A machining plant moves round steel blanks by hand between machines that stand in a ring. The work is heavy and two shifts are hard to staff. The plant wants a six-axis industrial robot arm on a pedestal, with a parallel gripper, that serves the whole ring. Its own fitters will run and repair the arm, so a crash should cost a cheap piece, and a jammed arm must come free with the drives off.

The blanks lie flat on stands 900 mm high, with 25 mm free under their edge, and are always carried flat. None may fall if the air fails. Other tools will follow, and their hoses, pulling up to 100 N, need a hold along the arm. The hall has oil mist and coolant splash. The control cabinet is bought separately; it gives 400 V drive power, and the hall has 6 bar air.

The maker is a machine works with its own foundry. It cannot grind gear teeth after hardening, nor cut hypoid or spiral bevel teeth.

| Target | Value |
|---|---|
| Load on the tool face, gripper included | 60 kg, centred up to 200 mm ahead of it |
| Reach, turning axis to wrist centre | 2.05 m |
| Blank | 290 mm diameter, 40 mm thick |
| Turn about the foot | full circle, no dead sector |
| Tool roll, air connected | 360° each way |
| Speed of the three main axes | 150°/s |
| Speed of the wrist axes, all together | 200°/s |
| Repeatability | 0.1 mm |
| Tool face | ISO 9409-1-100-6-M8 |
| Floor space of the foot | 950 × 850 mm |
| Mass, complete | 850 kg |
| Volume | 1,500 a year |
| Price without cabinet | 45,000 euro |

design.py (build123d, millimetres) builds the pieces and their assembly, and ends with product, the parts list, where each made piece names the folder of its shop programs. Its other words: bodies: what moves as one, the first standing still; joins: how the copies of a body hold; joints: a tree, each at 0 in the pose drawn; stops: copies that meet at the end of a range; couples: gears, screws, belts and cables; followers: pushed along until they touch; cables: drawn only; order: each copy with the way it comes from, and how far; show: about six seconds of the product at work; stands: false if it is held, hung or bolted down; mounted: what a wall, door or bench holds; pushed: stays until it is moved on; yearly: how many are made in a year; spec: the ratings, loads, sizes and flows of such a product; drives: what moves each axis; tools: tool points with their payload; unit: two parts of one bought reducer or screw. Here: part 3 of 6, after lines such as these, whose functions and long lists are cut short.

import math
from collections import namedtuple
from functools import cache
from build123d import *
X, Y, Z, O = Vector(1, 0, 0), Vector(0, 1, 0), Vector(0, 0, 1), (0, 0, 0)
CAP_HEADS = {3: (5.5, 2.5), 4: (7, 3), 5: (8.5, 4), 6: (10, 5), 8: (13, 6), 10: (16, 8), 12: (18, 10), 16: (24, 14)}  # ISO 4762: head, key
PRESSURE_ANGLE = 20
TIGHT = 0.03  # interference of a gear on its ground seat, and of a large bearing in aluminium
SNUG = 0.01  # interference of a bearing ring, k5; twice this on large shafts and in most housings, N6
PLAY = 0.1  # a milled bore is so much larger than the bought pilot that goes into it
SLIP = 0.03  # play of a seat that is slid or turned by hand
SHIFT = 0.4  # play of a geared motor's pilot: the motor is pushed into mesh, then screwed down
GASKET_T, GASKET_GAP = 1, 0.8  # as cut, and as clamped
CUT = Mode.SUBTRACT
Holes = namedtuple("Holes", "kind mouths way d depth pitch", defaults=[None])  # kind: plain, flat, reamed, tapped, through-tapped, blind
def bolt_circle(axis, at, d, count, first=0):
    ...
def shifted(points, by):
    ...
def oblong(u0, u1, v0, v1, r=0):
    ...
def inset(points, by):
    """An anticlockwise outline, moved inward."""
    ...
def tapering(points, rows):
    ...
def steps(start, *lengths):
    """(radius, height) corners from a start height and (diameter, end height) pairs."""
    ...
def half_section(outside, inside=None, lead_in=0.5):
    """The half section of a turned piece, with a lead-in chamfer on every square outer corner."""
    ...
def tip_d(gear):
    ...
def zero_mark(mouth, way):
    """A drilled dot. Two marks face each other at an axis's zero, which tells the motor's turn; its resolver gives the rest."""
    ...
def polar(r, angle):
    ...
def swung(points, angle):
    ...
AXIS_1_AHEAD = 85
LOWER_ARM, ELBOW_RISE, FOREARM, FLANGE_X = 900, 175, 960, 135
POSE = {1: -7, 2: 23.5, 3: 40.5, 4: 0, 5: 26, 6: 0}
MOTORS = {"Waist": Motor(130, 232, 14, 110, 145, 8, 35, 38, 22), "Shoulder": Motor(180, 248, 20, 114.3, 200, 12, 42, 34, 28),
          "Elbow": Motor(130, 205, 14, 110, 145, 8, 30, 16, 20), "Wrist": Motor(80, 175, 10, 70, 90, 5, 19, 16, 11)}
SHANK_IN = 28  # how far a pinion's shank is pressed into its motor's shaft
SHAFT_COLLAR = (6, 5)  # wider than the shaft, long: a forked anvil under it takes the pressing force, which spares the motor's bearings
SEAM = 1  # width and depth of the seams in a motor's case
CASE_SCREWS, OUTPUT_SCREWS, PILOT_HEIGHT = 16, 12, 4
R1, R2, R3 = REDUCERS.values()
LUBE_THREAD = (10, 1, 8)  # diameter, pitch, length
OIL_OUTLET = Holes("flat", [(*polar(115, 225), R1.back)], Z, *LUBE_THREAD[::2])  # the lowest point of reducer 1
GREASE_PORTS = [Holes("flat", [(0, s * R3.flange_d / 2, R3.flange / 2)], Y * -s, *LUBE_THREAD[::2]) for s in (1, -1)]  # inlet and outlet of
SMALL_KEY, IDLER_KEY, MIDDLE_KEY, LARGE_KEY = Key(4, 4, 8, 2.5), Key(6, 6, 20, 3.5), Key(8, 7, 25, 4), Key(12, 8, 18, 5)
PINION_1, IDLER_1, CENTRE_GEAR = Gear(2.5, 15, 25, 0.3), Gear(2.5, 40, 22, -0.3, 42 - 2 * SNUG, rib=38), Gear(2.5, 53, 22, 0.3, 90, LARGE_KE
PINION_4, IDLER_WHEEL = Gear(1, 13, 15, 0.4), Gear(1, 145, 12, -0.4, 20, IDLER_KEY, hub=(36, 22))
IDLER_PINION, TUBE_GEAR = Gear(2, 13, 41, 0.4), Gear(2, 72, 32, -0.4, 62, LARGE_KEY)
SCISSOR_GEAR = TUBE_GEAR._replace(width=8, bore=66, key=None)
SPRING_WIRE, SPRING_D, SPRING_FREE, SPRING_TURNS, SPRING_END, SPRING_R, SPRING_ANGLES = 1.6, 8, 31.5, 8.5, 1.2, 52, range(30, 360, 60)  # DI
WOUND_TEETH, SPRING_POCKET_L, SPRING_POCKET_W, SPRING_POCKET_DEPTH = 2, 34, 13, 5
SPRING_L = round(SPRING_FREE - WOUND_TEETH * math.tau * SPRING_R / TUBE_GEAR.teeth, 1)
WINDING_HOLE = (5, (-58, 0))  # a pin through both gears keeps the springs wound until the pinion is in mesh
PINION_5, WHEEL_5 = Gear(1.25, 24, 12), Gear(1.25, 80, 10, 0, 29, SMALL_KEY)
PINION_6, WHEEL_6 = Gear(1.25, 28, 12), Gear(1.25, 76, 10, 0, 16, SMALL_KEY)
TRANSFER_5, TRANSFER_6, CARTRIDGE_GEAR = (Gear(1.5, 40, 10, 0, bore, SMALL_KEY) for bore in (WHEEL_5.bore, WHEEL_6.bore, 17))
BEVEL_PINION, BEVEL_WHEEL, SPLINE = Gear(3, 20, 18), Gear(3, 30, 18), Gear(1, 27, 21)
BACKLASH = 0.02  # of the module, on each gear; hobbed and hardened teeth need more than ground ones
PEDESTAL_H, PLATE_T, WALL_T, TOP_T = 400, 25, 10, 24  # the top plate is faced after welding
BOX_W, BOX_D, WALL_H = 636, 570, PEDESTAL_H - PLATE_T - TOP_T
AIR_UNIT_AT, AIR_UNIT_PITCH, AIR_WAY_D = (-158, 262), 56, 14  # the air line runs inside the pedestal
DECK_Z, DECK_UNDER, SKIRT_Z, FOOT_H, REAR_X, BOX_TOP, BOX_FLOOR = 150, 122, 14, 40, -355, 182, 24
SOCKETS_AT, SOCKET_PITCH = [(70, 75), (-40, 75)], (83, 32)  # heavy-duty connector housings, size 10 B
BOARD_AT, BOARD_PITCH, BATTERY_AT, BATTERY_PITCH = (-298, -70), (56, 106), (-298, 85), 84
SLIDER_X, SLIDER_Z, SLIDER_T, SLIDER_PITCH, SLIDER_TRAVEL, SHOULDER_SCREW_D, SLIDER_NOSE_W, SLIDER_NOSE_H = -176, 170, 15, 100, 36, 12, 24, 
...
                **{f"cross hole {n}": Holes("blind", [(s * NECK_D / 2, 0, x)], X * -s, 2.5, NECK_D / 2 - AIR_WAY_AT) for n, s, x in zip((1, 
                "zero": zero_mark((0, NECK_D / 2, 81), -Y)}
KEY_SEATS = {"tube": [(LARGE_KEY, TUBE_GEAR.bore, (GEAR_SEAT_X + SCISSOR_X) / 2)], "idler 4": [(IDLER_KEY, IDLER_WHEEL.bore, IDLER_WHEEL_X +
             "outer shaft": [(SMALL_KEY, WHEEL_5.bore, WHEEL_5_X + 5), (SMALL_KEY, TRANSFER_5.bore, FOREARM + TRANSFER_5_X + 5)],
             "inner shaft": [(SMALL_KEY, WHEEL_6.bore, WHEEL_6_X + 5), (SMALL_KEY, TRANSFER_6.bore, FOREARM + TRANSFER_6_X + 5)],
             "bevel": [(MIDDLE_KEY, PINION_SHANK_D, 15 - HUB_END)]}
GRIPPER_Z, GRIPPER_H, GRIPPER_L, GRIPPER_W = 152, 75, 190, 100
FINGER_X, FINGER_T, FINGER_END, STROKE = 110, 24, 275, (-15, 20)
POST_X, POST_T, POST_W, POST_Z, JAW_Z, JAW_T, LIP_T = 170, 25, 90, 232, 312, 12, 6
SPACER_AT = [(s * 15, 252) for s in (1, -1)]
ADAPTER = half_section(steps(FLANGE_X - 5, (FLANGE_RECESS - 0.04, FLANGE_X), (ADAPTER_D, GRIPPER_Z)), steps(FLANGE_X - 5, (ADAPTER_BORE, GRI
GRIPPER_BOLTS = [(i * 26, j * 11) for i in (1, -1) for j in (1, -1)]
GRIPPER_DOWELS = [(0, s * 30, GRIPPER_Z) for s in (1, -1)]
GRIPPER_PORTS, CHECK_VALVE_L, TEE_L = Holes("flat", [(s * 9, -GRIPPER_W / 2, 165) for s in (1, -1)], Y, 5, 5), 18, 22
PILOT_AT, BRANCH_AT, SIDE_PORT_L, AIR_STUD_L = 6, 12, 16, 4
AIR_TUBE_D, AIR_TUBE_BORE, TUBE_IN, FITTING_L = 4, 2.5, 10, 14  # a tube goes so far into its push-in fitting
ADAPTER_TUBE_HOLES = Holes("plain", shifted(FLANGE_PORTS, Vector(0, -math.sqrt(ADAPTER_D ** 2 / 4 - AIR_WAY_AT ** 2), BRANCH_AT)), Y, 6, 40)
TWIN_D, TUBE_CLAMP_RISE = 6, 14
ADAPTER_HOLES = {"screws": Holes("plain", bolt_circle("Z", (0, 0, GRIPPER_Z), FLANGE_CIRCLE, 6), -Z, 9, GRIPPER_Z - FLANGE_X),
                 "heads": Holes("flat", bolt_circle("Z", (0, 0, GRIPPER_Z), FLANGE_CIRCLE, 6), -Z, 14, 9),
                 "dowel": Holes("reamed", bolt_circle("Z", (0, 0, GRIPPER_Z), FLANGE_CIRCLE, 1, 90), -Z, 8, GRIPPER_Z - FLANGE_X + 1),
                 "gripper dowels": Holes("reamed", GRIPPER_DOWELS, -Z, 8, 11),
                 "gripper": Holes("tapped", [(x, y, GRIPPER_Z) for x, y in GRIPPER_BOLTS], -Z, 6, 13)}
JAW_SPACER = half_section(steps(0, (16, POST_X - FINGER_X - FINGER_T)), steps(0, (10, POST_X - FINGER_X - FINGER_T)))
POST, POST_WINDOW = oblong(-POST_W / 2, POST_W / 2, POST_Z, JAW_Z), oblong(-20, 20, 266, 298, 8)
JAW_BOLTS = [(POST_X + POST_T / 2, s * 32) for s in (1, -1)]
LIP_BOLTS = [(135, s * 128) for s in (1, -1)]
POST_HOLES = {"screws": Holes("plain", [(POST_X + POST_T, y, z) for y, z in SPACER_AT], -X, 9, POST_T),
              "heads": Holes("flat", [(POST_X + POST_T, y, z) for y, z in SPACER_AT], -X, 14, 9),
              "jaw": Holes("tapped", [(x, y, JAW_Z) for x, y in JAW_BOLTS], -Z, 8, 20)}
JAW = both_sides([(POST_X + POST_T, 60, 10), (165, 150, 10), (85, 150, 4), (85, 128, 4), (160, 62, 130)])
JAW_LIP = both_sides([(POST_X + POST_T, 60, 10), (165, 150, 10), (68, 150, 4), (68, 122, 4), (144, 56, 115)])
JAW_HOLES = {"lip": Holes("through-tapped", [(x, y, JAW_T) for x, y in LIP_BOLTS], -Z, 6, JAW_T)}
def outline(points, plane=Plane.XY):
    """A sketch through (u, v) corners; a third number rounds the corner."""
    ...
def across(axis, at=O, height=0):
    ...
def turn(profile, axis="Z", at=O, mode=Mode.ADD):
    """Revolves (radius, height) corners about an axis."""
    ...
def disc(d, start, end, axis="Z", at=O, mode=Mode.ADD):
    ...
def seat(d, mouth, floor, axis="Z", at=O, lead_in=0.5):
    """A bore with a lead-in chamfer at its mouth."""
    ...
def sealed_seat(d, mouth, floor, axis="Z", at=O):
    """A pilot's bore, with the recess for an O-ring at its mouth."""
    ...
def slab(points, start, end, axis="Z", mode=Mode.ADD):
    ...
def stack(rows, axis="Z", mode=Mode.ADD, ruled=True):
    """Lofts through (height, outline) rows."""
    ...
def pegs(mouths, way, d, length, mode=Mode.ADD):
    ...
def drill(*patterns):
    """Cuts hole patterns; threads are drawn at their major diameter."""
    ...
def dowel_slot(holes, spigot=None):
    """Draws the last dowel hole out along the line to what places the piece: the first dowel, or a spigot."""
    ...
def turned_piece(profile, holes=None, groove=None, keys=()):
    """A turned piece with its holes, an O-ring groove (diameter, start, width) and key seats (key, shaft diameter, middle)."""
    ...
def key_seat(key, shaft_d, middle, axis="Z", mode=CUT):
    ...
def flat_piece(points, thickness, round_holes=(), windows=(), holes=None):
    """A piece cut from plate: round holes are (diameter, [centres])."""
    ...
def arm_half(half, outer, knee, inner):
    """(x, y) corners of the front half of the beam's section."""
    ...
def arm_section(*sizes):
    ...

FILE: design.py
def damper_cheek(centre, damper, size, thickness, outer):
    """Rows of the cheek on a damper's side toward the middle of the arm."""
    (x, y, z), (d, length, *_) = damper, DAMPERS[size]
    side = -math.copysign(1, x * (z - centre))
    plan = oblong(math.hypot(x, z - centre) - 0.4 * d, outer, *sorted(side * (d / 2 + v) for v in (0.5, thickness)), 3)
    return tapering([(u + centre, v, r) for u, v, r in swung(plan, math.degrees(math.atan2(x, z - centre)))], [(y - 2, 0), (y + 0.75 * length, 0.9)])

@cache
def lower_arm_skin():
    with BuildPart() as skin:
        stack([(z, arm_section(*sizes)) for z, *sizes in ARM_ROWS], ruled=False)
        for (z, *sizes), way in ((ARM_ROWS[0], Y), (ARM_ROWS[-1], -Y)):
            revolve(outline([(0, sizes[1]), *arm_half(*sizes), (0, sizes[3])], Plane.XY.offset(z)), Axis((0, 0, z), way), 180)
        turn(RELIEF_2, "Y", mode=CUT)
        turn(RELIEF_3, "Y", Z * LOWER_ARM, CUT)
        turn(HUB_2, "Y")
        turn(HUB_3, "Y", Z * LOWER_ARM)
        for centre, dampers, *sizes in DAMPER_CHEEKS:
            for damper in dampers:
                stack(damper_cheek(centre, damper, *sizes), "Y")
        for slope in ARM_END_SLOPES:
            slab(slope, -130, 130, "X", CUT)
        for x, z in ARM_BOSSES:
            turn([(0, ARM_BOSS_Y), (11, ARM_BOSS_Y, 2), (13, -244), (0, -244)], "Y", (x, 0, z))
        x, z = ARM_GUIDE_AT
        stack(tapering(oblong(z - 30, z + 16, x - 28, x + 28, 5), [(ARM_GUIDE_Y, 1), (-252, 0)]), "Y")
        stack(tapering(ARM_PAD, [(ARM_PAD_X - 12, 0), (ARM_PAD_X, 2)]), "X")
        for side in (1, -1):
            stack(tapering(HUB_PAD, [(side * (HUB_PAD_X - 12), 0.5), (side * HUB_PAD_X, 2)]), "X")
    return skin.part


@cache
def lower_arm_room():
    with BuildPart() as room:
        stack([(z, inset(arm_section(*sizes), ARM_WALL)) for z, *sizes in ARM_ROWS], ruled=False)
        slab(oblong(-130, 130, -280, -50), *ARM_ROOM_Z, mode=Mode.INTERSECT)
        for relief, cup_d, z in zip((RELIEF_2, RELIEF_3), CUP_OUTSIDE_D, (0, LOWER_ARM)):
            turn(inset(relief, -ARM_WALL - 7), "Y", Z * z, CUT)
            disc(cup_d, -280, -50, "Y", Z * z, CUT)
        for window in [*ARM_WINDOWS, ARM_INLET]:
            slab(window, ARM_PARTING, -55, "Y")
    return room.part


def make_lower_arm():
    with BuildPart() as arm:
        add(lower_arm_skin())
        add(lower_arm_room(), mode=CUT)
        turn(CUP_2, "Y", mode=CUT)
        turn(CUP_3, "Y", Z * LOWER_ARM, CUT)
        for (_, outer, y), z in zip(SCREW_RINGS, (0, LOWER_ARM)):
            disc(2 * outer, y - 2 * SPOT_DEPTH, y, "Y", Z * z, CUT)
        seat(R2.pilot + PLAY, HUB_2_Y, HUB_2_Y - PILOT_HEIGHT - 1, "Y")
        seat(R3.pilot + PLAY, HUB_3_Y, HUB_3_Y - PILOT_HEIGHT - 1, "Y", Z * LOWER_ARM)
        drill(*ARM_HOLES.values())
    return arm.part


# ================================================================ elbow
@cache
def elbow_body(wall=0):
    """Housing and cover as one body; with a wall, the room inside them."""
    with BuildPart() as body:
        for rows in (UPPER_ROWS, LOWER_ROWS):
            inward = [wall, *[0] * (len(rows) - 3), -wall / 2, -wall]
            stack([(y + by, inset(points, wall)) for (y, points), by in zip(rows, inward)], "Y")
    return body.part


@cache
def elbow_housing_skin(stock=0):
    with BuildPart() as skin:
        add(elbow_body())
        turn(ELBOW_BOSS, "Y")
        stack(ELBOW_RIB, "Y")
        stack(RIB_NOTCH, "Y", CUT)
        stack(BLOCK_PAD_ROWS, "Y")
        slab(ROD_FOOT, STRUT_Z - 12, STRUT_Z)
        split(bisect_by=SPLIT.offset(stock), keep=Keep.BOTTOM)
        split(bisect_by=Plane.YZ.offset(HOUSING_X + stock), keep=Keep.BOTTOM)
    return skin.part


def elbow_bulkhead():
    outside, inside = ([(0, ELBOW_SEAT_Y), (ARCH_R + wall, ELBOW_SEAT_Y), (ARCH_R + wall, ARCH_END_Y + wall, ARCH_ROUND + wall), (0, ARCH_END_Y + wall)] for wall in (BULKHEAD_T, 0))
    with BuildPart() as bulkhead:
        turn(outside, "Y")
        split(bisect_by=Plane.XY.offset(BULKHEAD_Z), keep=Keep.TOP)
        slab(BULKHEAD, BULKHEAD_Z, BULKHEAD_Z + BULKHEAD_T)
        turn(inside, "Y", mode=CUT)
        disc(LEAD_WAY_D, BULKHEAD_Z, BULKHEAD_Z + BULKHEAD_T, at=LEAD_WAY_AT, mode=CUT)
        inner_edges = bulkhead.edges().filter_by_position(Axis.X, 1 - HOUSING_X, HOUSING_X - 1).filter_by_position(Axis.Y, ELBOW_SEAT_Y + 1, LEAD_WAY_AT[1] + LEAD_WAY_D)
        fillet(inner_edges, BULKHEAD_FILLET)
        split(bisect_by=SPLIT.offset(-BULKHEAD_SETBACK), keep=Keep.BOTTOM)
    return bulkhead.part


@cache
def elbow_housing_room():
    with BuildPart() as room:
        add(elbow_body(HOUSING_WALL))
        split(bisect_by=Plane.YZ.offset(HOUSING_X - 12), keep=Keep.BOTTOM)
        slab(MOTOR_WINDOW, HOUSING_X - 20, HOUSING_X + 20, "X")
        disc(2 * ELBOW_BOSS[2][0] + 2, ELBOW_SEAT_Y, ELBOW_BOSS_Y + 4, "Y", mode=CUT)
        pegs([(HOUSING_X, y, z + math.copysign(3, z - ELBOW_RISE)) for y, z in NOSE_BOLTS], -X, 26, 28, CUT)
        for p, d in zip(COVER_SCREWS, COVER_BOSSES_D):
            pegs([p + SPLIT.z_dir * 4], -SPLIT.z_dir, d, 30, CUT)
        pegs(HOUSING_HOLES["rod"].mouths, -Z, 24, 28, CUT)
        pegs(HOUSING_HOLES["clamp"].mouths, Z, CLAMP_BOSS_D, 21, CUT)
        slab(inset(BLOCK_PAD, -2), ELBOW_SEAT_Y, ELBOW_BOSS_Y + 1, "Y", CUT)
        add(elbow_bulkhead(), mode=CUT)
    return room.part


def make_elbow_housing():
    with BuildPart() as housing:
        add(elbow_housing_skin())
        add(elbow_housing_room(), mode=CUT)
        seat(R3.body_d + PLAY, ELBOW_SEAT_Y, ELBOW_BOSS_Y + 8, "Y")
        drill(*HOUSING_HOLES.values())
        dowel_slot(HOUSING_HOLES["dowels"])
    return housing.part


@cache
def elbow_cover_skin(stock=0):
    with BuildPart() as skin:
        add(elbow_body())
        split(bisect_by=SPLIT.offset(-stock), keep=Keep.TOP)
        add([Solid.make_cone(CHANNEL_D / 2 - 1, CHANNEL_D / 2 + 4, 260, Plane(p + SPLIT.z_dir * COVER_SEAT, z_dir=SPLIT.z_dir)) for p in COVER_SCREWS], mode=CUT)
    return skin.part


@cache
def elbow_cover_room():
    with BuildPart() as room:
        add(elbow_body(COVER_WALL))
        split(bisect_by=SPLIT.offset(-8), keep=Keep.TOP)
        add([Solid.make_cone(CHANNEL_D / 2 + 4, CHANNEL_D / 2 + 9, 280, Plane(p - SPLIT.z_dir * 10, z_dir=SPLIT.z_dir)) for p in COVER_SCREWS], mode=CUT)
    return room.part


@cache
def make_elbow_cover():
    """Built on its joint face."""
    with BuildPart() as cover:
        add(SPLIT.to_local_coords(elbow_cover_skin()))
        add(SPLIT.to_local_coords(elbow_cover_room()), mode=CUT)
        drill(*COVER_HOLES.values())
    return cover.part


def make_cover_gasket():
    with BuildPart() as sheet:
        extrude(make_elbow_cover().faces().filter_by(Plane.XY).sort_by(Axis.Z)[0], GASKET_T, dir=Z)
    return sheet.part


def make_motor_flange():
    return turned_piece(MOTOR_FLANGE, MOTOR_FLANGE_HOLES)


def make_motor_plate():
    with BuildPart() as plate:
        slab(MOTOR_PLATE, HOUSING_X, NOSE_X, "X")
        for at in WRIST_MOTORS:
            sealed_seat(MOTORS["Wrist"].pilot + SHIFT, HOUSING_X, HOUSING_X + 5, "X", at)
            disc(PINION_WAY_D, HOUSING_X, NOSE_X, "X", at, CUT)
        for at, (d, depth), relief in PLATE_SEATS:
            seat(d, NOSE_X, NOSE_X - depth, "X", at)
            disc(relief, NOSE_X - depth - 0.5, NOSE_X, "X", at, CUT)
        drill(*MOTOR_PLATE_HOLES.values())
        dowel_slot(MOTOR_PLATE_HOLES["dowels"])
    return plate.part


@cache
def nose_skin():
    with BuildPart() as skin:
        stack(NOSE_ROWS, "X")
        turn(NOSE_CONE, "X", AXIS_4)
        turn(IDLER_BOSS, "X", IDLER_4)
        pegs(NOSE_HOLES["boss"].mouths, NOSE_HOLES["boss"].way, CONE_BOSS_D, 24)
        for y, z in NOSE_BOLTS:
            low, high = (z - 13, z + 50) if z > ELBOW_RISE else (z - 60, z + 13)
            stack(tapering(oblong(y - (50 if y < -60 else 13), y + 13, low, high, 12), [(NOSE_SEAT_X + 2, 0), (NOSE_FRONT_X + 30, -2)]), "X", CUT)
    return skin.part


@cache
def nose_room():
    with BuildPart() as room:
        stack(CHAMBER, "X")
        turn(NOSE_ROOM, "X", AXIS_4)
        turn(IDLER_BAY, "X", IDLER_4)
    return room.part


def make_nose():
    with BuildPart() as nose:
        add(nose_skin())
        add(nose_room(), mode=CUT)
        seat(REAR_BEARING_D, REAR_BEARING_X - 1, REAR_BEARING_X + 20, "X", AXIS_4)
        seat(FRONT_BEARING_D, NOSE_END_X, FRONT_BEARING_X, "X", AXIS_4)
        disc(IDLER_PINION_WAY_D, CHAMBER_X - 1, IDLER_FRONT_X, "X", IDLER_4, CUT)
        seat(IDLER_SEAT[0], IDLER_FRONT_X, IDLER_FRONT_X + IDLER_SEAT[1], "X", IDLER_4)
        disc(IDLER_RELIEF_D, IDLER_FRONT_X, IDLER_FRONT_X + IDLER_SEAT[1] + 0.5, "X", IDLER_4, CUT)
        drill(*NOSE_HOLES.values())
    return nose.part


def make_hose_rod():
    with BuildPart() as rod:
        disc(ROD_D, *ROD_SPAN, "X")
        drill(*ROD_HOLES.values())
    return rod.part


def make_rod_foot():
    return flat_piece(ROD_FOOT, ROD_FOOT_T, [(9, ROD_BOLTS), (SPIGOT_D + 0.3, [(x, ROD_Y) for x in STRUTS_X])])


def make_stop_block():
    return flat_piece(STOP_BLOCK, BLOCK_H, holes=BLOCK_HOLES)


def make_strut():
    return turned_piece(STRUT)


# ================================================================ forearm and wrist
@cache
def forearm_tube_skin():
    with BuildPart() as skin:
        turn(half_section(TUBE_JOURNALS + TUBE_SHANK), "X")
        stack(TUBE_FLARE, "X")
        turn(FLARE_BOSS, at=X * FLARE_BOSS_X)
    return skin.part


@cache
def forearm_tube_room():
    with BuildPart() as room:
        turn(TUBE_ROOM, "X")
        stack(FLARE_ROOM, "X")
    return room.part


def make_forearm_tube():
    thread, pitch, _, end = TUBE_NUT
    with BuildPart() as tube:
        add(forearm_tube_skin())
        add(forearm_tube_room(), mode=CUT)
        turn(oblong(thread / 2 - 1.5, thread / 2 + 1, end, end + 2 * pitch), "X", mode=CUT)
        for d, mouth, way in ((REAR_SEAT_D, TUBE_GEAR_X, 1), (SHAFT_SEAT[0], TUBE_END, -1)):
            seat(d, mouth, mouth + way * SHAFT_SEAT[1], "X")
            disc(SHAFT_SEAL_SEAT[0], mouth, mouth + way * SHAFT_SEAL_SEAT[1], "X", mode=CUT)
        key_seat(*KEY_SEATS["tube"][0], "X")
        drill(*TUBE_HOLES.values())
    return tube.part


def above_and_below(feature, mode=Mode.ADD):
    with Locations(Rot(), Rot(180, 0, 0)):
        add(feature, mode=mode)


@cache
def wrist_fork_skin():
    with BuildPart() as skin:
        turn(EARS, "Y")
        stack(CHEEKS, "X")
        turn(CHEEK_BOSS, "Y", CHEEK_BOSS_AT)
        above_and_below(stack(CORNER_RECESS, mode=Mode.PRIVATE), CUT)
    return skin.part


@cache
def wrist_fork_room():
    with BuildPart() as room:
        turn(EAR_ROOM, "Y")
        disc(2 * (TILT_R + 10), -GAP_Y, GAP_Y, "Y")
        above_and_below(stack(CHANNEL_FLARE, mode=Mode.PRIVATE))
        back = CAST_SEAT_X
        slab([(-110, 110), (-110, back), (-CHANNEL_Z, back, 5), (-CHANNEL_Z, -50), (CHANNEL_Z, -50), (CHANNEL_Z, back, 5), (110, back), (110, 110)], -GAP_Y, GAP_Y, "Y")
        pegs(shifted(CARTRIDGES, X * WRIST_BACK), X, POCKET_D + 2 * POCKET_WALL, POCKET_X + POCKET_WALL - WRIST_BACK, CUT)
        pegs(shifted(CARTRIDGES, X * (CARTRIDGE_END - 4)), X, PASSAGE_D, 50)
    return room.part


def make_wrist_fork():
    with BuildPart() as fork:
        add(wrist_fork_skin())
        add(wrist_fork_room(), mode=CUT)
        seat(EAR_BORE, COVER_Y, SEAL_Y, "Y")
        disc(LIP_BORE, 1 - SEAL_Y, SEAL_Y, "Y", mode=CUT)
        disc(FAR_SEAL_D, -SEAL_Y - 10, 0, "Y", mode=CUT)
        disc(THRUST_BEARING[1] + PLAY, THRUST_Y, 0, "Y", mode=CUT)
        disc(TAIL_WAY_D, TAIL_BEARING_Y, 0, "Y", mode=CUT)
        seat(CAP_BORE, CAP_Y, TAIL_BEARING_Y, "Y")
        disc(CENTRE_POCKET_D, WRIST_BACK, CENTRE_BOSS_X, "X", mode=CUT)
        for at in CARTRIDGES:
            disc(POCKET_D, WRIST_BACK, POCKET_X, "X", at, CUT)
            seat(CARTRIDGE_D, POCKET_X, CARTRIDGE_END + 1, "X", at)
        seat(FLOATING_SEAT[0], CENTRE_BOSS_X, CENTRE_BOSS_X + FLOATING_SEAT[1], "X")
        pegs([centre for centre, _ in SCALLOPS], X, SCALLOP_D, SCALLOP_W, CUT)
        drill(*FORK_HOLES.values())
        dowel_slot(FORK_HOLES["dowels"])
    return fork.part


def make_side_cover():
    return turned_piece(SIDE_COVER, SIDE_COVER_HOLES, SIDE_COVER_GROOVE)


def make_bearing_cap():
    return turned_piece(BEARING_CAP, BEARING_CAP_HOLES, CAP_GROOVE)


def make_cartridge():
    return turned_piece(CARTRIDGE, CARTRIDGE_HOLES)


def make_cartridge_shim():
    with BuildPart() as shim:
        turn(oblong(CARTRIDGE_SHIM_BORE / 2, CARTRIDGE_FLANGE_D / 2, 0, SHIM_T))
        pegs(bolt_circle("Z", O, CARTRIDGE_CIRCLE, CARTRIDGE_SCREWS), Z, 5.5, SHIM_T, CUT)
    return shim.part


@cache
def tilt_housing_room(stock=0):
    with BuildPart() as room:
        turn(WHEEL_ROOM, "X")
        slab(WHEEL_WAY, 0, TILT_END + stock, "Y")
    return room.part

def make_tilt_housing():
    with BuildPart() as housing:
        turn(TILT_HOUSING, "Y")
        add(tilt_housing_room(), mode=CUT)
        turn(CROSS_BORE, "X", mode=CUT)
        drill(*TILT_HOLES.values(), *SWIVEL_SCREW_HOLES.values())
    return housing.part


def make_ring_5_shim():
    with BuildPart() as shim:
        turn(oblong(SHIM_BORE / 2, SHIM_D / 2, 0, SHIM_T))
        pegs(bolt_circle("Z", O, RING_5_CIRCLE, 8, 22.5), Z, 6.6, SHIM_T, CUT)
    return shim.part


def make_flange_shaft():
    (thread, pitch, _, end), (neck_d, start, width) = FLANGE_NUT, SPLINE_NECK
    with BuildPart() as shaft:
        add(turned_piece(FLANGE_SHAFT, FLANGE_HOLES, (thread - 1.6, end, 2 * pitch)))
        turn([(tip_d(SPLINE) / 2, start), *steps(start, (neck_d, start + width)), (tip_d(SPLINE) / 2, start + width + NECK_CONE)], mode=CUT)
        cut_teeth(SPLINE, SPLINE_X)
    return shaft.part


def make_air_swivel():
    with BuildPart() as sleeve:
        slab(SWIVEL, SWIVEL_X, SWIVEL_END)
        for mouth, floor in ((SWIVEL_X, SWIVEL_END - 1), (SWIVEL_END, SWIVEL_X + 1)):
            seat(SWIVEL_BORE, mouth, floor)
        for d, x in SWIVEL_GROOVES:
            disc(d, x - SWIVEL_GROOVE_W / 2, x + SWIVEL_GROOVE_W / 2, mode=CUT)
        drill(*SWIVEL_HOLES.values())
    return sleeve.part


def make_clamp_washer():
    return turned_piece(CLAMP_WASHER)


def make_outer_shaft():
    return turned_piece(OUTER_SHAFT, keys=KEY_SEATS["outer shaft"])


def make_inner_shaft():
    return turned_piece(INNER_SHAFT, keys=KEY_SEATS["inner shaft"])


# ================================================================ gripper
def make_adapter():
    with BuildPart() as adapter:
        add(turned_piece(ADAPTER, ADAPTER_HOLES))
        dowel_slot(ADAPTER_HOLES["dowel"], (0, 0, GRIPPER_Z))
        drill(ADAPTER_TUBE_HOLES)
    return adapter.part


def make_jaw_spacer():
    return turned_piece(JAW_SPACER)


def make_jaw_post():
    with BuildPart() as post:
        slab(POST, POST_X, POST_X + POST_T, "X")
        slab(POST_WINDOW, POST_X, POST_X + POST_T, "X", CUT)
        drill(*POST_HOLES.values())
    return post.part


def make_jaw():
    return flat_piece(JAW, JAW_T, [(9, JAW_BOLTS)], holes=JAW_HOLES)


def make_jaw_lip():
    return flat_piece(JAW_LIP, LIP_T, [(9, JAW_BOLTS), (6.6, LIP_BOLTS)])


# ================================================================ gears
def involute(angle):
    return math.tan(angle) - angle


def half_tooth(module, teeth, shift, r):
    """Half the angle, in degrees, that a tooth takes up at radius r."""
    pressure = math.radians(PRESSURE_ANGLE)
    base = module * teeth / 2 * math.cos(pressure)
    at_pitch = (math.pi / 2 + 2 * shift * math.tan(pressure) - BACKLASH) / teeth
    return math.degrees(at_pitch + involute(pressure) - involute(math.acos(min(base / r, 1))))


def toothed(gear, height=0):
    """The sketch of a spur gear with a tooth on +x."""
    tip, step = tip_d(gear) / 2, 360 / gear.teeth
    root = tip - 2.25 * gear.module
    flank = [(r, half_tooth(gear.module, gear.teeth, gear.shift, r)) for r in (root + (tip - root) * k / 6 for k in range(7))]
    edges = []
    for k in range(gear.teeth):
        rising, falling = ([Vector(*polar(r, k * step + side * a), height) for r, a in flank] for side in (-1, 1))
        following = Vector(*polar(root, (k + 1) * step - flank[0][1]), height)
        edges += [Edge.make_spline(rising), Edge.make_line(rising[-1], falling[-1]), Edge.make_spline(falling[::-1]), Edge.make_line(falling[0], following)]
    return Face(Wire(edges))


def keyway_reach(gear):
    return gear.bore / 2 + gear.key.height - gear.key.sunk + 0.3


def wheel_length(gear):
    return gear.hub[1] if gear.hub else gear.width


def wheel_bore(gear):
    r, w = gear.bore / 2, wheel_length(gear)
    rib = [(r, w / 2 + 1), (gear.rib / 2, w / 2 + 1), (gear.rib / 2, w / 2 - 1), (r, w / 2 - 1)] if gear.rib else []
    return [(r + 0.5, w), (r, w - 0.5), *rib, (r, 0.5), (r + 0.5, 0)]


def wheel_blank(gear):
    return steps(0, (tip_d(gear), gear.width), *[gear.hub] * bool(gear.hub)) + wheel_bore(gear)


def spur_wheel(gear):
    length = wheel_length(gear)
    with BuildPart() as wheel:
        extrude(toothed(gear), gear.width, dir=Z)
        if gear.hub:
            disc(gear.hub[0], 0, length)
        turn([(0, 0), (0, length), *wheel_bore(gear)], mode=CUT)
        if gear.key:
            slab(oblong(0, keyway_reach(gear), -gear.key.width / 2, gear.key.width / 2), 0, length, mode=CUT)
    return wheel.part


def cut_teeth(gear, start):
    gaps = Face(Wire.make_circle(tip_d(gear), Plane.XY.offset(start)), [toothed(gear, start).outer_wire()])
    extrude(gaps, gear.width, dir=Z, mode=CUT)


def pinion_shaft(blank, gear, start, keys=()):
    with BuildPart() as pinion:
        add(turned_piece(blank, keys=keys))
        cut_teeth(gear, start)
    return pinion.part


def motor_pinion(axis):
    return pinion_shaft(PINION_BLANKS[axis], PINIONS[axis][0], PINIONS[axis][3])


def make_pinion_1():
    return motor_pinion(1)


def make_pinion_4():
    return motor_pinion(4)


def make_pinion_5():
    return motor_pinion(5)


def make_pinion_6():
    return motor_pinion(6)


def make_idler_gear():
    return spur_wheel(IDLER_1)


def make_centre_gear():
    return spur_wheel(CENTRE_GEAR)


def make_idler_wheel():
    return spur_wheel(IDLER_WHEEL)


def make_idler_pinion():
    return pinion_shaft(IDLER_SHAFT, IDLER_PINION, IDLER_TEETH_X, KEY_SEATS["idler 4"])


def spring_pockets(side, length=SPRING_POCKET_L, far_corner=5.5):
    """Each spring bears on the square end of its pocket; the two gears' pockets run on to opposite sides."""
    inner, outer, near, far = SPRING_R - SPRING_POCKET_W / 2, SPRING_R + SPRING_POCKET_W / 2, -side * SPRING_L / 2, side * (length - SPRING_L / 2)
    pocket = [(inner, near, 1.5), (outer, near, 1.5), (outer, far, far_corner), (inner, far, far_corner)][::side]
    return [swung(pocket, angle) for angle in SPRING_ANGLES]


def winding_hole(gear, side):
    d, at = WINDING_HOLE
    return Holes("plain", [(*at, gear.width * (side > 0))], Z * -side, d, gear.width)


def sprung_wheel(gear, side):
    """side: 1 with the springs in its top face, -1 in its bottom one."""
    face = gear.width * (side > 0)
    with BuildPart() as wheel:
        add(spur_wheel(gear))
        for pocket in spring_pockets(side):
            slab(pocket, face, face - side * SPRING_POCKET_DEPTH, mode=CUT)
        drill(winding_hole(gear, side))
    return wheel.part


def make_tube_gear():
    return sprung_wheel(TUBE_GEAR, 1)


def make_scissor_gear():
    return sprung_wheel(SCISSOR_GEAR, -1)


def make_input_gear_5():
    return spur_wheel(WHEEL_5)


def make_input_gear_6():
    return spur_wheel(WHEEL_6)


def make_transfer_gear_5():
    return spur_wheel(TRANSFER_5)


def make_transfer_gear_6():
    return spur_wheel(TRANSFER_6)


def make_cartridge_gear():
    return spur_wheel(CARTRIDGE_GEAR)


CONE_DISTANCE = BEVEL_WHEEL.module / 2 * math.hypot(BEVEL_WHEEL.teeth, BEVEL_PINION.teeth)


def pitch_cone(gear):
    return math.asin(gear.module * gear.teeth / 2 / CONE_DISTANCE)


def bevel_head(gear, front):
    """(radius, distance from the apex) corners of a bevel gear's blank: front face, tip, foot of the back cone."""
    s, c = math.sin(pitch_cone(gear)), math.cos(pitch_cone(gear))
    tip, foot = ((CONE_DISTANCE * s + a * c, CONE_DISTANCE * c - a * s) for a in (gear.module, -1.9 * gear.module))
    return [(tip[0] * front / tip[1], front), tip, foot]


def bevel_gap(gear):
    """One flank, from root to tip, and the bottom of a tooth gap on the back cone; every line of the gap runs to the apex."""
    cone = pitch_cone(gear)
    teeth = gear.teeth / math.cos(cone)
    pitch_r = gear.module * teeth / 2
    line, up = Vector(math.sin(cone), 0, math.cos(cone)), Vector(math.cos(cone), 0, -math.sin(cone))
    radii = [pitch_r + gear.module * a for a in (-0.85, -0.5, -0.15, 0.2, 0.55, 0.9, 1.25)]
    flank = [line * CONE_DISTANCE + up * (u - pitch_r) + Y * v for u, v in (polar(r, 180 / teeth - half_tooth(gear.module, teeth, 0, r)) for r in radii)]
    return flank, flank[0] - (Y + up * 0.9) * flank[0].Y


PINION_HEAD, WHEEL_HEAD, BEVEL_SHIM_T = bevel_head(BEVEL_PINION, 29), bevel_head(BEVEL_WHEEL, 18.5), 1
BEVEL_PINION_BLANK = half_section(PINION_HEAD + steps(PINION_HEAD[-1][1], (54, -HUB_BEARING_Y), (50 + 2 * SNUG, -HUB_END - 0.5), (PINION_SHANK_D + TIGHT, -TAIL_END - 1), (PINION_NUT[0], PINION_NUT[3])))
BEVEL_WHEEL_BLANK = half_section(WHEEL_HEAD + steps(WHEEL_HEAD[-1][1], (40, -FLANGE_REAR_X - BEVEL_SHIM_T), (30 + SNUG, 11.5 - FLANGE_REAR_X)),
                                 steps(WHEEL_HEAD[0][1], (tip_d(SPLINE) - 3.5 * SPLINE.module, 1 - SPLINE_X), (20, 11.5 - FLANGE_REAR_X)))


def bevel_gear(gear, blank):
    flank, bottom = bevel_gap(gear)
    other = [Vector(p.X, -p.Y, p.Z) for p in flank]
    ends = [Wire([Edge.make_spline([p * k for p in flank]), Edge.make_line(flank[-1] * k, other[-1] * k), Edge.make_spline([p * k for p in other[::-1]]),
                  Edge.make_three_point_arc(other[0] * k, bottom * k, flank[0] * k)]) for k in (0.55, 1.01)]
    gap = Solid.make_loft(ends, ruled=True)
    with BuildPart() as bevel:
        turn(blank)
        with PolarLocations(0, gear.teeth, 180 / gear.teeth):
            add(gap, mode=CUT)
    return bevel.part


def make_bevel_pinion():
    key, *place = KEY_SEATS["bevel"][0]
    with BuildPart() as pinion:
        add(bevel_gear(BEVEL_PINION, BEVEL_PINION_BLANK))
        key_seat(key._replace(width=key.width - TIGHT / 2), *place)
    return pinion.part


def make_bevel_wheel():
    with BuildPart() as wheel:
        add(bevel_gear(BEVEL_WHEEL, BEVEL_WHEEL_BLANK))
        extrude(toothed(SPLINE), 1 - SPLINE_X, dir=Z, mode=CUT)
    return wheel.part


# ================================================================ bought parts
def round_part(outside, inside=None):
    with BuildPart() as part:
        turn(outside + (inside or [(0, outside[0][1]), (0, outside[-1][1])])[::-1])
    return part.part


@cache
def make_screw(d, length):
    head, key = CAP_HEADS[d]
    with BuildPart() as screw:
        turn([(0, -length), (d / 2, -length), (d / 2, 0), (head / 2, 0), (head / 2, 0.9 * d), (head / 2 - 0.1 * d, d), (0, d)])
        slab([polar(key / math.sqrt(3), 60 * k) for k in range(6)], 0.45 * d, d, mode=CUT)
    return screw.part


def make_set_screw(d, length):
    with BuildPart() as screw:
        turn([(0, -length), (d / 2 - 0.6, -length), (d / 2, 0.6 - length), (d / 2, 0), (0, 0)])
        slab([polar(d / 2 / math.sqrt(3), 60 * k) for k in range(6)], -0.4 * length, 0, mode=CUT)
    return screw.part


def make_thin_nut():
    return flat_piece([polar(13 / math.sqrt(3), 60 * k) for k in range(6)], 4, [(8, [O])])


@cache
def make_ring(d, outside, width):
    return round_part(steps(0, (outside, width)), steps(0, (d, width)) if d else None)


@cache
def make_bearing_ring(size, inner):
    """The inner ring carries the rolling elements as a ridge, which runs in the outer ring's groove."""
    d, outside, width = BEARING_SIZES[size][:3]
    split_d = d + 0.46 * (outside - d) + (0 if inner else 0.08)
    play = 0 if inner else 0.04
    race = steps(0, (split_d, 0.3 * width - play), (split_d + 0.2 * (outside - d), 0.7 * width + play), (split_d, width))
    return round_part(race, steps(0, (d, width))) if inner else round_part(steps(0, (outside, width)), race)


def make_idler_bearing_ring(inner):
    """The outer ring keeps the rollers; the inner ring has one rib, and slides into them from that side."""
    d, outside, width = BEARING_SIZES["NJ202"][:3]
    (inner_rib, outer_rib), start = IDLER_RIBS_D, (width - IDLER_ROLLER_L) / 2
    if inner:
        race = steps(0, (inner_rib, start - IDLER_FLOAT / 2), (IDLER_RACE_D, width - 1.5))
        return round_part([*race, (IDLER_RACE_D / 2 - 0.5, width)], steps(0, (d, width)))
    return round_part(steps(0, (outside, width)), steps(0, (outer_rib, start), (IDLER_RACE_D + SLIP, width - start), (outer_rib, width)))


def make_thrust_ring(turning):
    """The turning washer carries the needle cage."""
    d, outside, width = THRUST_BEARING
    start, end = (0, width - 1.04) if turning else (width - 1, width)
    return round_part(steps(start, (outside - turning, end)), steps(start, (d + (not turning), end)))


@cache
def make_lip_seal(d, outside, width):
    r, wall = d / 2, (outside - d) / 8
    with BuildPart() as seal:
        turn([(r + wall / 2, 0), (outside / 2, 0), (outside / 2, width), (outside / 2 - wall, width), (outside / 2 - wall, wall), (r + 1.5 * wall, wall), (r + wall, 0.8 * width), (r, 0.8 * width), (r, 0.6 * width)])
    return seal.part


def make_o_ring(d, cord):
    with BuildPart() as ring:
        Torus((d + cord) / 2, cord / 2)
    return ring.part


def make_scissor_spring():
    """At its fitted length, with closed and ground ends."""
    coil = Edge.make_helix((SPRING_L - 2 * SPRING_WIRE) / SPRING_TURNS, SPRING_L - 2 * SPRING_WIRE, SPRING_D / 2, Z * SPRING_WIRE)
    with BuildPart() as spring:
        with BuildSketch(Plane(coil @ 0, z_dir=coil % 0)):
            Circle(SPRING_WIRE / 2)
        sweep(path=coil, is_frenet=True)
        for z in (0, SPRING_L - SPRING_END):
            turn(oblong((SPRING_D - SPRING_WIRE) / 2, (SPRING_D + SPRING_WIRE) / 2, z, z + SPRING_END))
    return spring.part


@cache
def make_key(key):
    with BuildPart() as part:
        key_seat(key, 2 * key.sunk, 0, mode=Mode.ADD)
    return part.part


@cache
def make_lock_nut(d, outside, width):
    with BuildPart() as nut:
        turn([(d / 2, 0), (outside / 2, 0), (outside / 2, width - 2), (d / 2 + 0.28 * (outside - d), width), (d / 2, width)])
        with PolarLocations(outside / 2, 4):
            Box(4, 4 + d / 16, 3 * width, mode=CUT)
    return nut.part


def make_oil_plug():
    with BuildPart() as plug:
        turn(half_section(steps(-10, (16, 0), (21, 4))))
        slab([polar(8 / math.sqrt(3), 60 * k) for k in range(6)], -3, 4, mode=CUT)
    return plug.part


def make_drain_elbow():
    with BuildPart() as elbow:
        turn(half_section(steps(-LUBE_THREAD[2], (LUBE_THREAD[0], 0), (14, 18))))
        disc(10, 0, 18, "X", Z * 10)
    return elbow.part


def make_drain_cock():
    return round_part(steps(-26, (10, -10), (16, 0), (22, 8), (16, 22)), steps(-26, (7, 14), (0, 22)))


def make_check_valve():
    """Outlet stud below, inlet above, and the pilot port on a swivel ring."""
    with BuildPart() as valve:
        add(round_part(steps(-AIR_STUD_L, (GRIPPER_PORTS.d, 0), (13, 12), (10, CHECK_VALVE_L))))
        disc(9, 0, SIDE_PORT_L, "X", Z * PILOT_AT)
        disc(GRIPPER_PORTS.d, CHECK_VALVE_L - GRIPPER_PORTS.depth, CHECK_VALVE_L, mode=CUT)
    return valve.part


def make_pilot_tee():
    with BuildPart() as tee:
        add(round_part(steps(-AIR_STUD_L, (GRIPPER_PORTS.d, 0), (10, TEE_L))))
        disc(9, 0, SIDE_PORT_L, "X", Z * BRANCH_AT)
    return tee.part


def make_swivel_fitting():
    return round_part(steps(-AIR_STUD_L, (SWIVEL_HOLES["ports"].d, 0), (8, FITTING_L)), steps(-AIR_STUD_L, (AIR_TUBE_BORE, FITTING_L - TUBE_IN), (AIR_TUBE_D, FITTING_L)))


def make_flange_elbow():
    with BuildPart() as elbow:
        add(round_part(steps(-AIR_STUD_L, (FLANGE_HOLES["air ports"].d, 0), (10, BRANCH_AT + 6))))
        disc(9, 0, SIDE_PORT_L, "X", Z * BRANCH_AT)
        disc(AIR_TUBE_BORE, -AIR_STUD_L, BRANCH_AT + 2, mode=CUT)
        turn([(0, 0), *steps(0, (2, SIDE_PORT_L - TUBE_IN), (AIR_TUBE_D, SIDE_PORT_L)), (0, SIDE_PORT_L)], "X", Z * BRANCH_AT, CUT)
    return elbow.part


def make_damper(d, length, screw, grip):
    """Polyurethane, bonded on a counterbored steel bush."""
    return turned_piece(half_section(steps(0, (d, length)), steps(0, (screw + 0.5, grip), (CAP_HEADS[screw][0] + 1, length)), 1))


def make_slider_screw():
    with BuildPart() as screw:
        turn(half_section(steps(-16, (10, 0), (SHOULDER_SCREW_D, 16), (18, 25))))
        slab([polar(6 / math.sqrt(3), 60 * k) for k in range(6)], 20, 25, mode=CUT)
    return screw.part


def make_swivel_screw():
    with BuildPart() as screw:
        turn(half_section(steps(-SWIVEL_SCREW_IN, (6, 0), (8, 20), (SWIVEL_HEAD_D, SWIVEL_SCREW_OUT)), lead_in=0.3))
        slab([polar(4 / math.sqrt(3), 60 * k) for k in range(6)], SWIVEL_SCREW_OUT - 3.5, SWIVEL_SCREW_OUT, mode=CUT)
    return screw.part


CLAMP_RISE, LUG_T = 18, 1


def make_harness_clamp():
    with BuildPart() as clamp:
        turn([(0, -9), *steps(-9, (8, 0), (12, 4)), (0, 4)])
        disc(33, -6.5, 6.5, "X", Z * CLAMP_RISE)
        disc(28, -7, 7, "X", Z * CLAMP_RISE, CUT)
    return clamp.part


def make_tube_clamp():
    with BuildPart() as clamp:
        add(round_part(steps(-9, (8, 0), (12, TUBE_CLAMP_RISE - 4))))
        disc(14, -6.5, 6.5, "X", Z * TUBE_CLAMP_RISE)
        disc(TWIN_D, -7, 7, "X", Z * TUBE_CLAMP_RISE, CUT)
    return clamp.part


def make_earth_lug():
    with BuildPart() as lug:
        slab(oblong(-6, 14, -6, 6, 5), 0, LUG_T)
        disc(5, 8, 18, "X", Z * 2.6)
        disc(6.4, 0, LUG_T, mode=CUT)
    return lug.part


def make_tool_valve():
    """In the coupling bracket's frame; push-in ports and the coils' plug face forward."""
    shelf = GUIDE_T - BRACKET_DROP
    with BuildPart() as valve:
        slab(oblong(-51, 51, shelf, shelf + 33, 2), VALVE_AT - 7, VALVE_AT + 7)
        pegs([(x, shelf + VALVE_PORT_RISE, VALVE_AT) for x in VALVE_PORTS], Z, 12, 13)
        pegs(VALVE_BOLTS, Y, 4, 9, CUT)
    return valve.part


def motor_bays(motor):
    """Diameter, start and end of the resolver, the brake and the magnet rotor; the shaft points to +z from the mounting face."""
    return [(round(d * motor.square), round(-a * motor.length), round(-b * motor.length)) for d, a, b in ((0.45, 0.95, 0.86), (0.7, 0.8, 0.64), (0.55, 0.56, 0.16))]


def motor_plugs(motor):
    """Where the power and the resolver cable meet the motor's side."""
    return [Vector(motor.square / 2 + 8, side * 12, 36 - motor.length) for side in (1, -1)]


@cache
def make_motor_stator(motor):
    half, head = motor.square / 2, CAP_HEADS[motor.screw][0]
    notch = motor.circle / math.sqrt(8) - head / 2 - 2
    corner = [(half, notch - 5), (half - 3, notch), (notch, notch, head / 2 + 1), (notch, half - 3), (notch - 5, half)]
    body = [(*tuple(Vector(x, y).rotate(Axis.Z, 90 * k))[:2], *r) for k in range(4) for x, y, *r in corner]
    seams = [-motor.length, 56 - motor.length, -round(0.3 * motor.length), SEAM - motor.flange]  # between rear cap, stator and front shield
    with BuildPart() as stator:
        slab(oblong(-half, half, -half, half, head), -motor.flange, 0)
        slab(inset(body, SEAM), -motor.length, -motor.flange)
        for start, end in zip(seams, seams[1:]):
            slab(body, start, end - SEAM)
        disc(motor.pilot - 0.04, 0, 4)
        for plug, d in zip(motor_plugs(motor), (22, 14)):
            pegs([plug], -X, d, 10)
        pegs(bolt_circle("Z", O, motor.circle, 4, 45), -Z, motor.screw * 1.125, motor.flange, CUT)
        disc(motor.shaft + 0.08, motor_bays(motor)[0][1] - 0.05, 4, mode=CUT)
        for (d, start, end), gap in zip(motor_bays(motor), (0, 0, 1)):
            disc(d + gap, start - gap / 20, end + gap / 20, mode=CUT)
    return stator.part


@cache
def make_motor_rotor(motor):
    (_, tail, _), _, (d, start, end) = motor_bays(motor)
    return round_part(steps(tail, (motor.shaft, start), (d, end), (motor.shaft, motor.reach - SHAFT_COLLAR[1]), (motor.shaft + SHAFT_COLLAR[0], motor.reach)),
                      steps(tail, (0, motor.reach - SHANK_IN - 1), (motor.bore, motor.reach)))


@cache
def make_motor_insert(motor, bay):
    """The motor's resolver (bay 0) or spring-applied brake (bay 1)."""
    d, start, end = motor_bays(motor)[bay]
    return round_part(steps(start, (d, end)), steps(start, (motor.shaft + 0.6, end)))


SPIGOT_GROOVE = (-10, 4, 2.5)  # start, width and depth, for an O-ring of 3 mm cord


def reducer_race(reducer, play):
    """The output's outside, with the ridges of its two main bearings."""
    d, a, b = reducer.output_d + 2 * play, reducer.back + 8, reducer.front - 12
    return [(d, a - play / 2), (d + 4, a + 12 + play / 2), (d, b - 12 - play / 2), (d + 4, b + play / 2)]

def make_reducer_case(reducer):
    start, width, depth = SPIGOT_GROOVE
    body = reducer.body_d - 0.04
    with BuildPart() as case:
        turn(steps(reducer.back, (body, start), (reducer.body_d - 2 * depth, start + width), (body, 0), (reducer.flange_d, reducer.flange), (body, reducer.front))
             + steps(reducer.back, *reducer_race(reducer, 0.1), (reducer.output_d + 0.2, reducer.front))[::-1])
        pegs(bolt_circle("Z", O, reducer.circle, CASE_SCREWS, 180 / CASE_SCREWS), Z, reducer.screw + 1, reducer.flange, CUT)
        if reducer is R1:
            drill(OIL_OUTLET)
        else:
            drill(zero_mark((0, body / 2, reducer.front - 3), -Y))
        if reducer is R3:
            pegs(bolt_circle("Z", Z * reducer.back, MOTOR_FLANGE_CIRCLE, 4), Z, 8, 16, CUT)
            drill(*GREASE_PORTS)
    return case.part


SLEEVE_FOOT, OUTPUT_THREAD = -35, 30
SLEEVE_COLLAR = 8  # a split anvil under it takes the force of pressing the centre gear on, which spares the reducer's bearings


def make_reducer_output(reducer):
    hollow = reducer is R1
    back, top = reducer.back + (-4 if hollow else 2), reducer.face + PILOT_HEIGHT
    bore = steps(back, (TUBE_SEAT_D, SLEEVE_FOOT - 0.05), (reducer.input_d + 0.08, reducer.face - 4.95), (100, top)) if hollow else steps(back, (reducer.input_d + 0.08, 20.05), (0, top))
    with BuildPart() as output:
        turn(steps(back, *reducer_race(reducer, 0), (reducer.output_d, reducer.face), (reducer.pilot - 0.04, top)) + bore[::-1])
        pegs(bolt_circle("Z", Z * reducer.face, reducer.out_circle, OUTPUT_SCREWS, 15), -Z, reducer.out_screw + hollow, reducer.face - back if hollow else OUTPUT_THREAD, CUT)
    return output.part


def make_reducer_sleeve():
    gear = GEARS_1_Z - DECK_Z
    with BuildPart() as sleeve:
        turn(steps(SLEEVE_FOOT, (R1.input_d, R1.face - 5), (98, gear - SLEEVE_COLLAR), (R1.input_d, gear), (CENTRE_GEAR.bore + 2 * TIGHT, gear + CENTRE_GEAR.width)) + steps(SLEEVE_FOOT, (72, gear + CENTRE_GEAR.width))[::-1])
        key_seat(LARGE_KEY, CENTRE_GEAR.bore, gear + CENTRE_GEAR.width / 2, mode=Mode.ADD)
    return sleeve.part


def make_reducer_input(reducer, motor):
    shoulder = reducer.back - 2
    return round_part(steps(shoulder - SHANK_IN, (motor.bore + TIGHT, shoulder), (reducer.input_d, 20)))


def make_hypoid_pinion(gear_x, tip_x):
    with BuildPart() as pinion:
        shank = steps(gear_x, (CARTRIDGE_GEAR.bore + TIGHT, gear_x + CARTRIDGE_GEAR.width), (18.5, CARTRIDGE_X - 6.5), (20, CARTRIDGE_X), (20 + SNUG, CARTRIDGE_END), (27, CARTRIDGE_END + 6), (24, tip_x - 22))
        turn([(0, gear_x), *shank, (10, tip_x), (0, tip_x)])
        key_seat(SMALL_KEY._replace(width=SMALL_KEY.width - TIGHT / 2), CARTRIDGE_GEAR.bore, gear_x + CARTRIDGE_GEAR.width / 2)
    return pinion.part


def make_hypoid_ring_5():
    with BuildPart() as ring:
        turn([*steps(TILT_BEARING_Y - 4, (RING_5_SPIGOT - SLIP, TILT_END + SHIM_T)), (52.5, TILT_END + SHIM_T), (52.5, TILT_END - 2), (75, TILT_END - 2), (75, TILT_END + 5), (58, TILT_END + 10),
              *steps(TILT_BEARING_Y - 4, (TAIL_WAY_D, TILT_BEARING_Y), (62 - 2 * SNUG, TILT_END + 10))[::-1]])
        pegs(bolt_circle("Z", Z * TILT_END, RING_5_CIRCLE, 8, 22.5), Z, 6.6, 10, CUT)
    return ring.part


def make_hypoid_ring_6():
    front, back, end, r = -HUB_END, -RING_6_BACK, -TAIL_END - SHIM_T, PINION_SHANK_D / 2
    with BuildPart() as ring:
        turn([(r, front), (28, front), (28, front + 1), (66, front + 1), (66, back - 5), (52, back), *steps(back, (THRUST_BEARING[0] - SLIP, back + 3.5), (40 + SNUG, end)), (r, end)])
        slab(oblong(0, r + 3.3, -MIDDLE_KEY.width / 2, MIDDLE_KEY.width / 2), front, end, mode=CUT)
    return ring.part


def make_socket():
    """Bulkhead housing with its flange seal, insert and hinged cap."""
    with BuildPart() as socket:
        slab(oblong(-46.5, 46.5, -22, 22, 4), 0, 4)
        slab(oblong(-36, 36, -21, 21, 6), 4, 20)
        slab(oblong(-37.5, 37.5, -25, 25, 6), 20, 30)
        slab(oblong(-46.5, 46.5, -11, 11, 4), 20, 30)
        slab(oblong(-32, 32, -16, 16, 4), -20, 0)
        pegs([(s * 26, -31, 22) for s in (1, -1)], Y, 7, 62)
        pegs([(i * SOCKET_PITCH[0] / 2, j * SOCKET_PITCH[1] / 2) for i in (1, -1) for j in (1, -1)], Z, 4.5, 4, CUT)
    return socket.part


def make_signal_socket():
    return round_part(steps(-16, (17, -10), (20, 0), (27, 5), (23, 14), (26, 26)))


def make_harness_gland():
    """The harness runs through it unbroken, and fans out from its boot."""
    return round_part(steps(-32, (32, -10), (36, 0), (48, 14)), steps(-32, (0, -GLAND_DEPTH), (28, 14)))


def make_grommet(hole, wall):
    return round_part([(hole / 2 - 0.5, -2), (hole / 2 + 1, 0), *steps(0, (hole, wall), (hole + 5, wall + 2))], steps(-2, (hole - 3, wall + 2)))


def make_button():
    """Its plunger lies sunk in a guard ring."""
    return round_part(steps(-BUTTON_DEPTH, (BUTTON_D, PANEL_T), (15, PANEL_T + 3)), steps(-BUTTON_DEPTH, (0, PANEL_T + 1), (10, PANEL_T + 3)))


def make_battery():
    with BuildPart() as battery:
        slab(oblong(-18, 18, -34, 34, 6), 0, 36)
        slab(oblong(-8, 8, -48, 48, 4), 0, 3)
        pegs(bolt_circle("Z", O, BATTERY_PITCH, 2, 90), Z, 4.5, 3, CUT)
    return battery.part


def make_air_unit():
    """Filter-regulator on its wall bracket; z points away from the wall."""
    with BuildPart() as unit:
        slab(oblong(-36, 36, -14, 14, 3), 0, 3)
        slab(oblong(-21, 21, -22, 22, 5), 3, 58)
        turn([(0, -178), *steps(-178, (10, -160), (28, -150), (40, -20), (36, 30), (30, 74)), (0, 74)], "Y", (0, 0, 34))
        disc(30, 58, 68)
        pegs(bolt_circle("Z", O, AIR_UNIT_PITCH, 2), Z, 6.6, 3, CUT)
    return unit.part


GRIPPER_RODS, ROD_END, PISTON_D, PISTON_T = [(16, 30, 205), (12, -30, 171)], 185, 32, 14  # diameter, y, z


def make_gripper_body():
    bottom = GRIPPER_Z + GRIPPER_H
    with BuildPart() as body:
        slab(oblong(-GRIPPER_W / 2, GRIPPER_W / 2, GRIPPER_Z, bottom, 3), -GRIPPER_L / 2, GRIPPER_L / 2, "X")
        for side in (1, -1):
            for d, y, z in GRIPPER_RODS:
                disc(d + 0.08, -GRIPPER_L / 2, GRIPPER_L / 2, "X", (0, side * y, z), CUT)
            disc(PISTON_D + 0.08, side * (STROKE[0] - PISTON_T / 2), side * (STROKE[1] + PISTON_T / 2), "X", (0, side * GRIPPER_RODS[0][1], GRIPPER_RODS[0][2]), CUT)
            slab(oblong(side * (GRIPPER_W / 2 - 3), side * GRIPPER_W, 184, 188), -GRIPPER_L / 2, GRIPPER_L / 2, "X", CUT)
        pegs([(x, y, GRIPPER_Z) for x, y in GRIPPER_BOLTS], Z, 6.6, GRIPPER_H, CUT)
        pegs([(x, y, bottom) for x, y in GRIPPER_BOLTS], -Z, 11, 6, CUT)
        pegs(GRIPPER_DOWELS, Z, 8 + SLIP, 11, CUT)
        pegs([(s * 50, GRIPPER_W / 2, 180) for s in (1, -1)], -Y, 6, 8, CUT)
        drill(GRIPPER_PORTS)
    return body.part


def make_gripper_finger():
    bottom, half = GRIPPER_Z + GRIPPER_H, GRIPPER_W / 2
    with BuildPart() as finger:
        slab([(-half, GRIPPER_Z + 2), (half, GRIPPER_Z + 2), (half, bottom), (26, bottom + 8), (26, FINGER_END), (-26, FINGER_END), (-26, bottom + 8), (-half, bottom)], FINGER_X, FINGER_X + FINGER_T, "X")
        for d, y, z in GRIPPER_RODS:
            disc(d, -ROD_END, FINGER_X, "X", (0, y, z))
            disc(d + 1, FINGER_X, FINGER_X + FINGER_T, "X", (0, -y, z), CUT)
        disc(PISTON_D, -PISTON_T / 2, PISTON_T / 2, "X", (0, *GRIPPER_RODS[0][1:]))
        pegs([(FINGER_X, y, z) for y, z in SPACER_AT], X, 8, FINGER_T, CUT)
    return finger.part


# ================================================================ where everything sits
AT_BASE = Pos(0, -AXIS_1_AHEAD, PEDESTAL_H) * Rot(0, 0, -90)
AT_FRAME = AT_BASE * Rot(0, 0, POSE[1])
AT_ARM = AT_FRAME * Pos(SHOULDER) * Rot(0, POSE[2], 0)
AT_ELBOW = AT_ARM * Pos(0, 0, LOWER_ARM) * Rot(0, POSE[3], 0)
AT_TUBE = AT_ELBOW * Pos(AXIS_4) * Rot(POSE[4], 0, 0)
AT_WRIST = AT_TUBE * Pos(FOREARM, 0, 0)
AT_TILT = AT_WRIST * Rot(0, POSE[5], 0)
AT_SWIVEL = AT_TILT * Plane.YZ.location
AT_TOOL = AT_SWIVEL * Rot(0, 0, POSE[6])
AT_FRONT_WALL = Pos(0, WALL_T - BOX_D / 2, PLATE_T) * Rot(90, 0, 0)


def on(link, axis, height=0, at=O, spin=0, back=False):
    """The place of a round piece whose own z runs along an axis of a link, or back along it."""
    return link * across(axis, at, height).location * Rot(0, 0, spin) * Rot(180 * back, 0, 0)


def on_rear(y, z, off=0):
    return on(AT_BASE, "X", REAR_X - off, (0, y, z), back=True)


def into(link, holes, grip=0):
    """The places of the screws that go into these holes through a grip."""
    return [link * Plane(Vector(p) - holes.way * grip, z_dir=-holes.way).location for p in holes.mouths]


def standing_in(link, holes, along):
    return link * Plane(Vector(holes.mouths[0]), along, -holes.way).location


def heads(link, points, way):
    return into(link, Holes("plain", points, way, 0, 0))


def meshing(driver, spin, follower, toward):
    """The spin at which a gear meshes with a driver that sees it at the angle toward."""
    return toward + 180 + 180 / follower.teeth - (spin - toward) * driver.teeth / follower.teeth


def keys_on(place, seats):
    return [place * Pos(d / 2 - key.sunk, 0, middle) for key, d, middle in seats]


SPIN_IDLER_1 = meshing(CENTRE_GEAR, 0, IDLER_1, 180)
SPIN_IDLER_4 = meshing(TUBE_GEAR, 0, IDLER_PINION, IDLER_ANGLE)
MOTOR_3_Y = ELBOW_SEAT_Y - R3.back + MOTOR_FLANGE_T
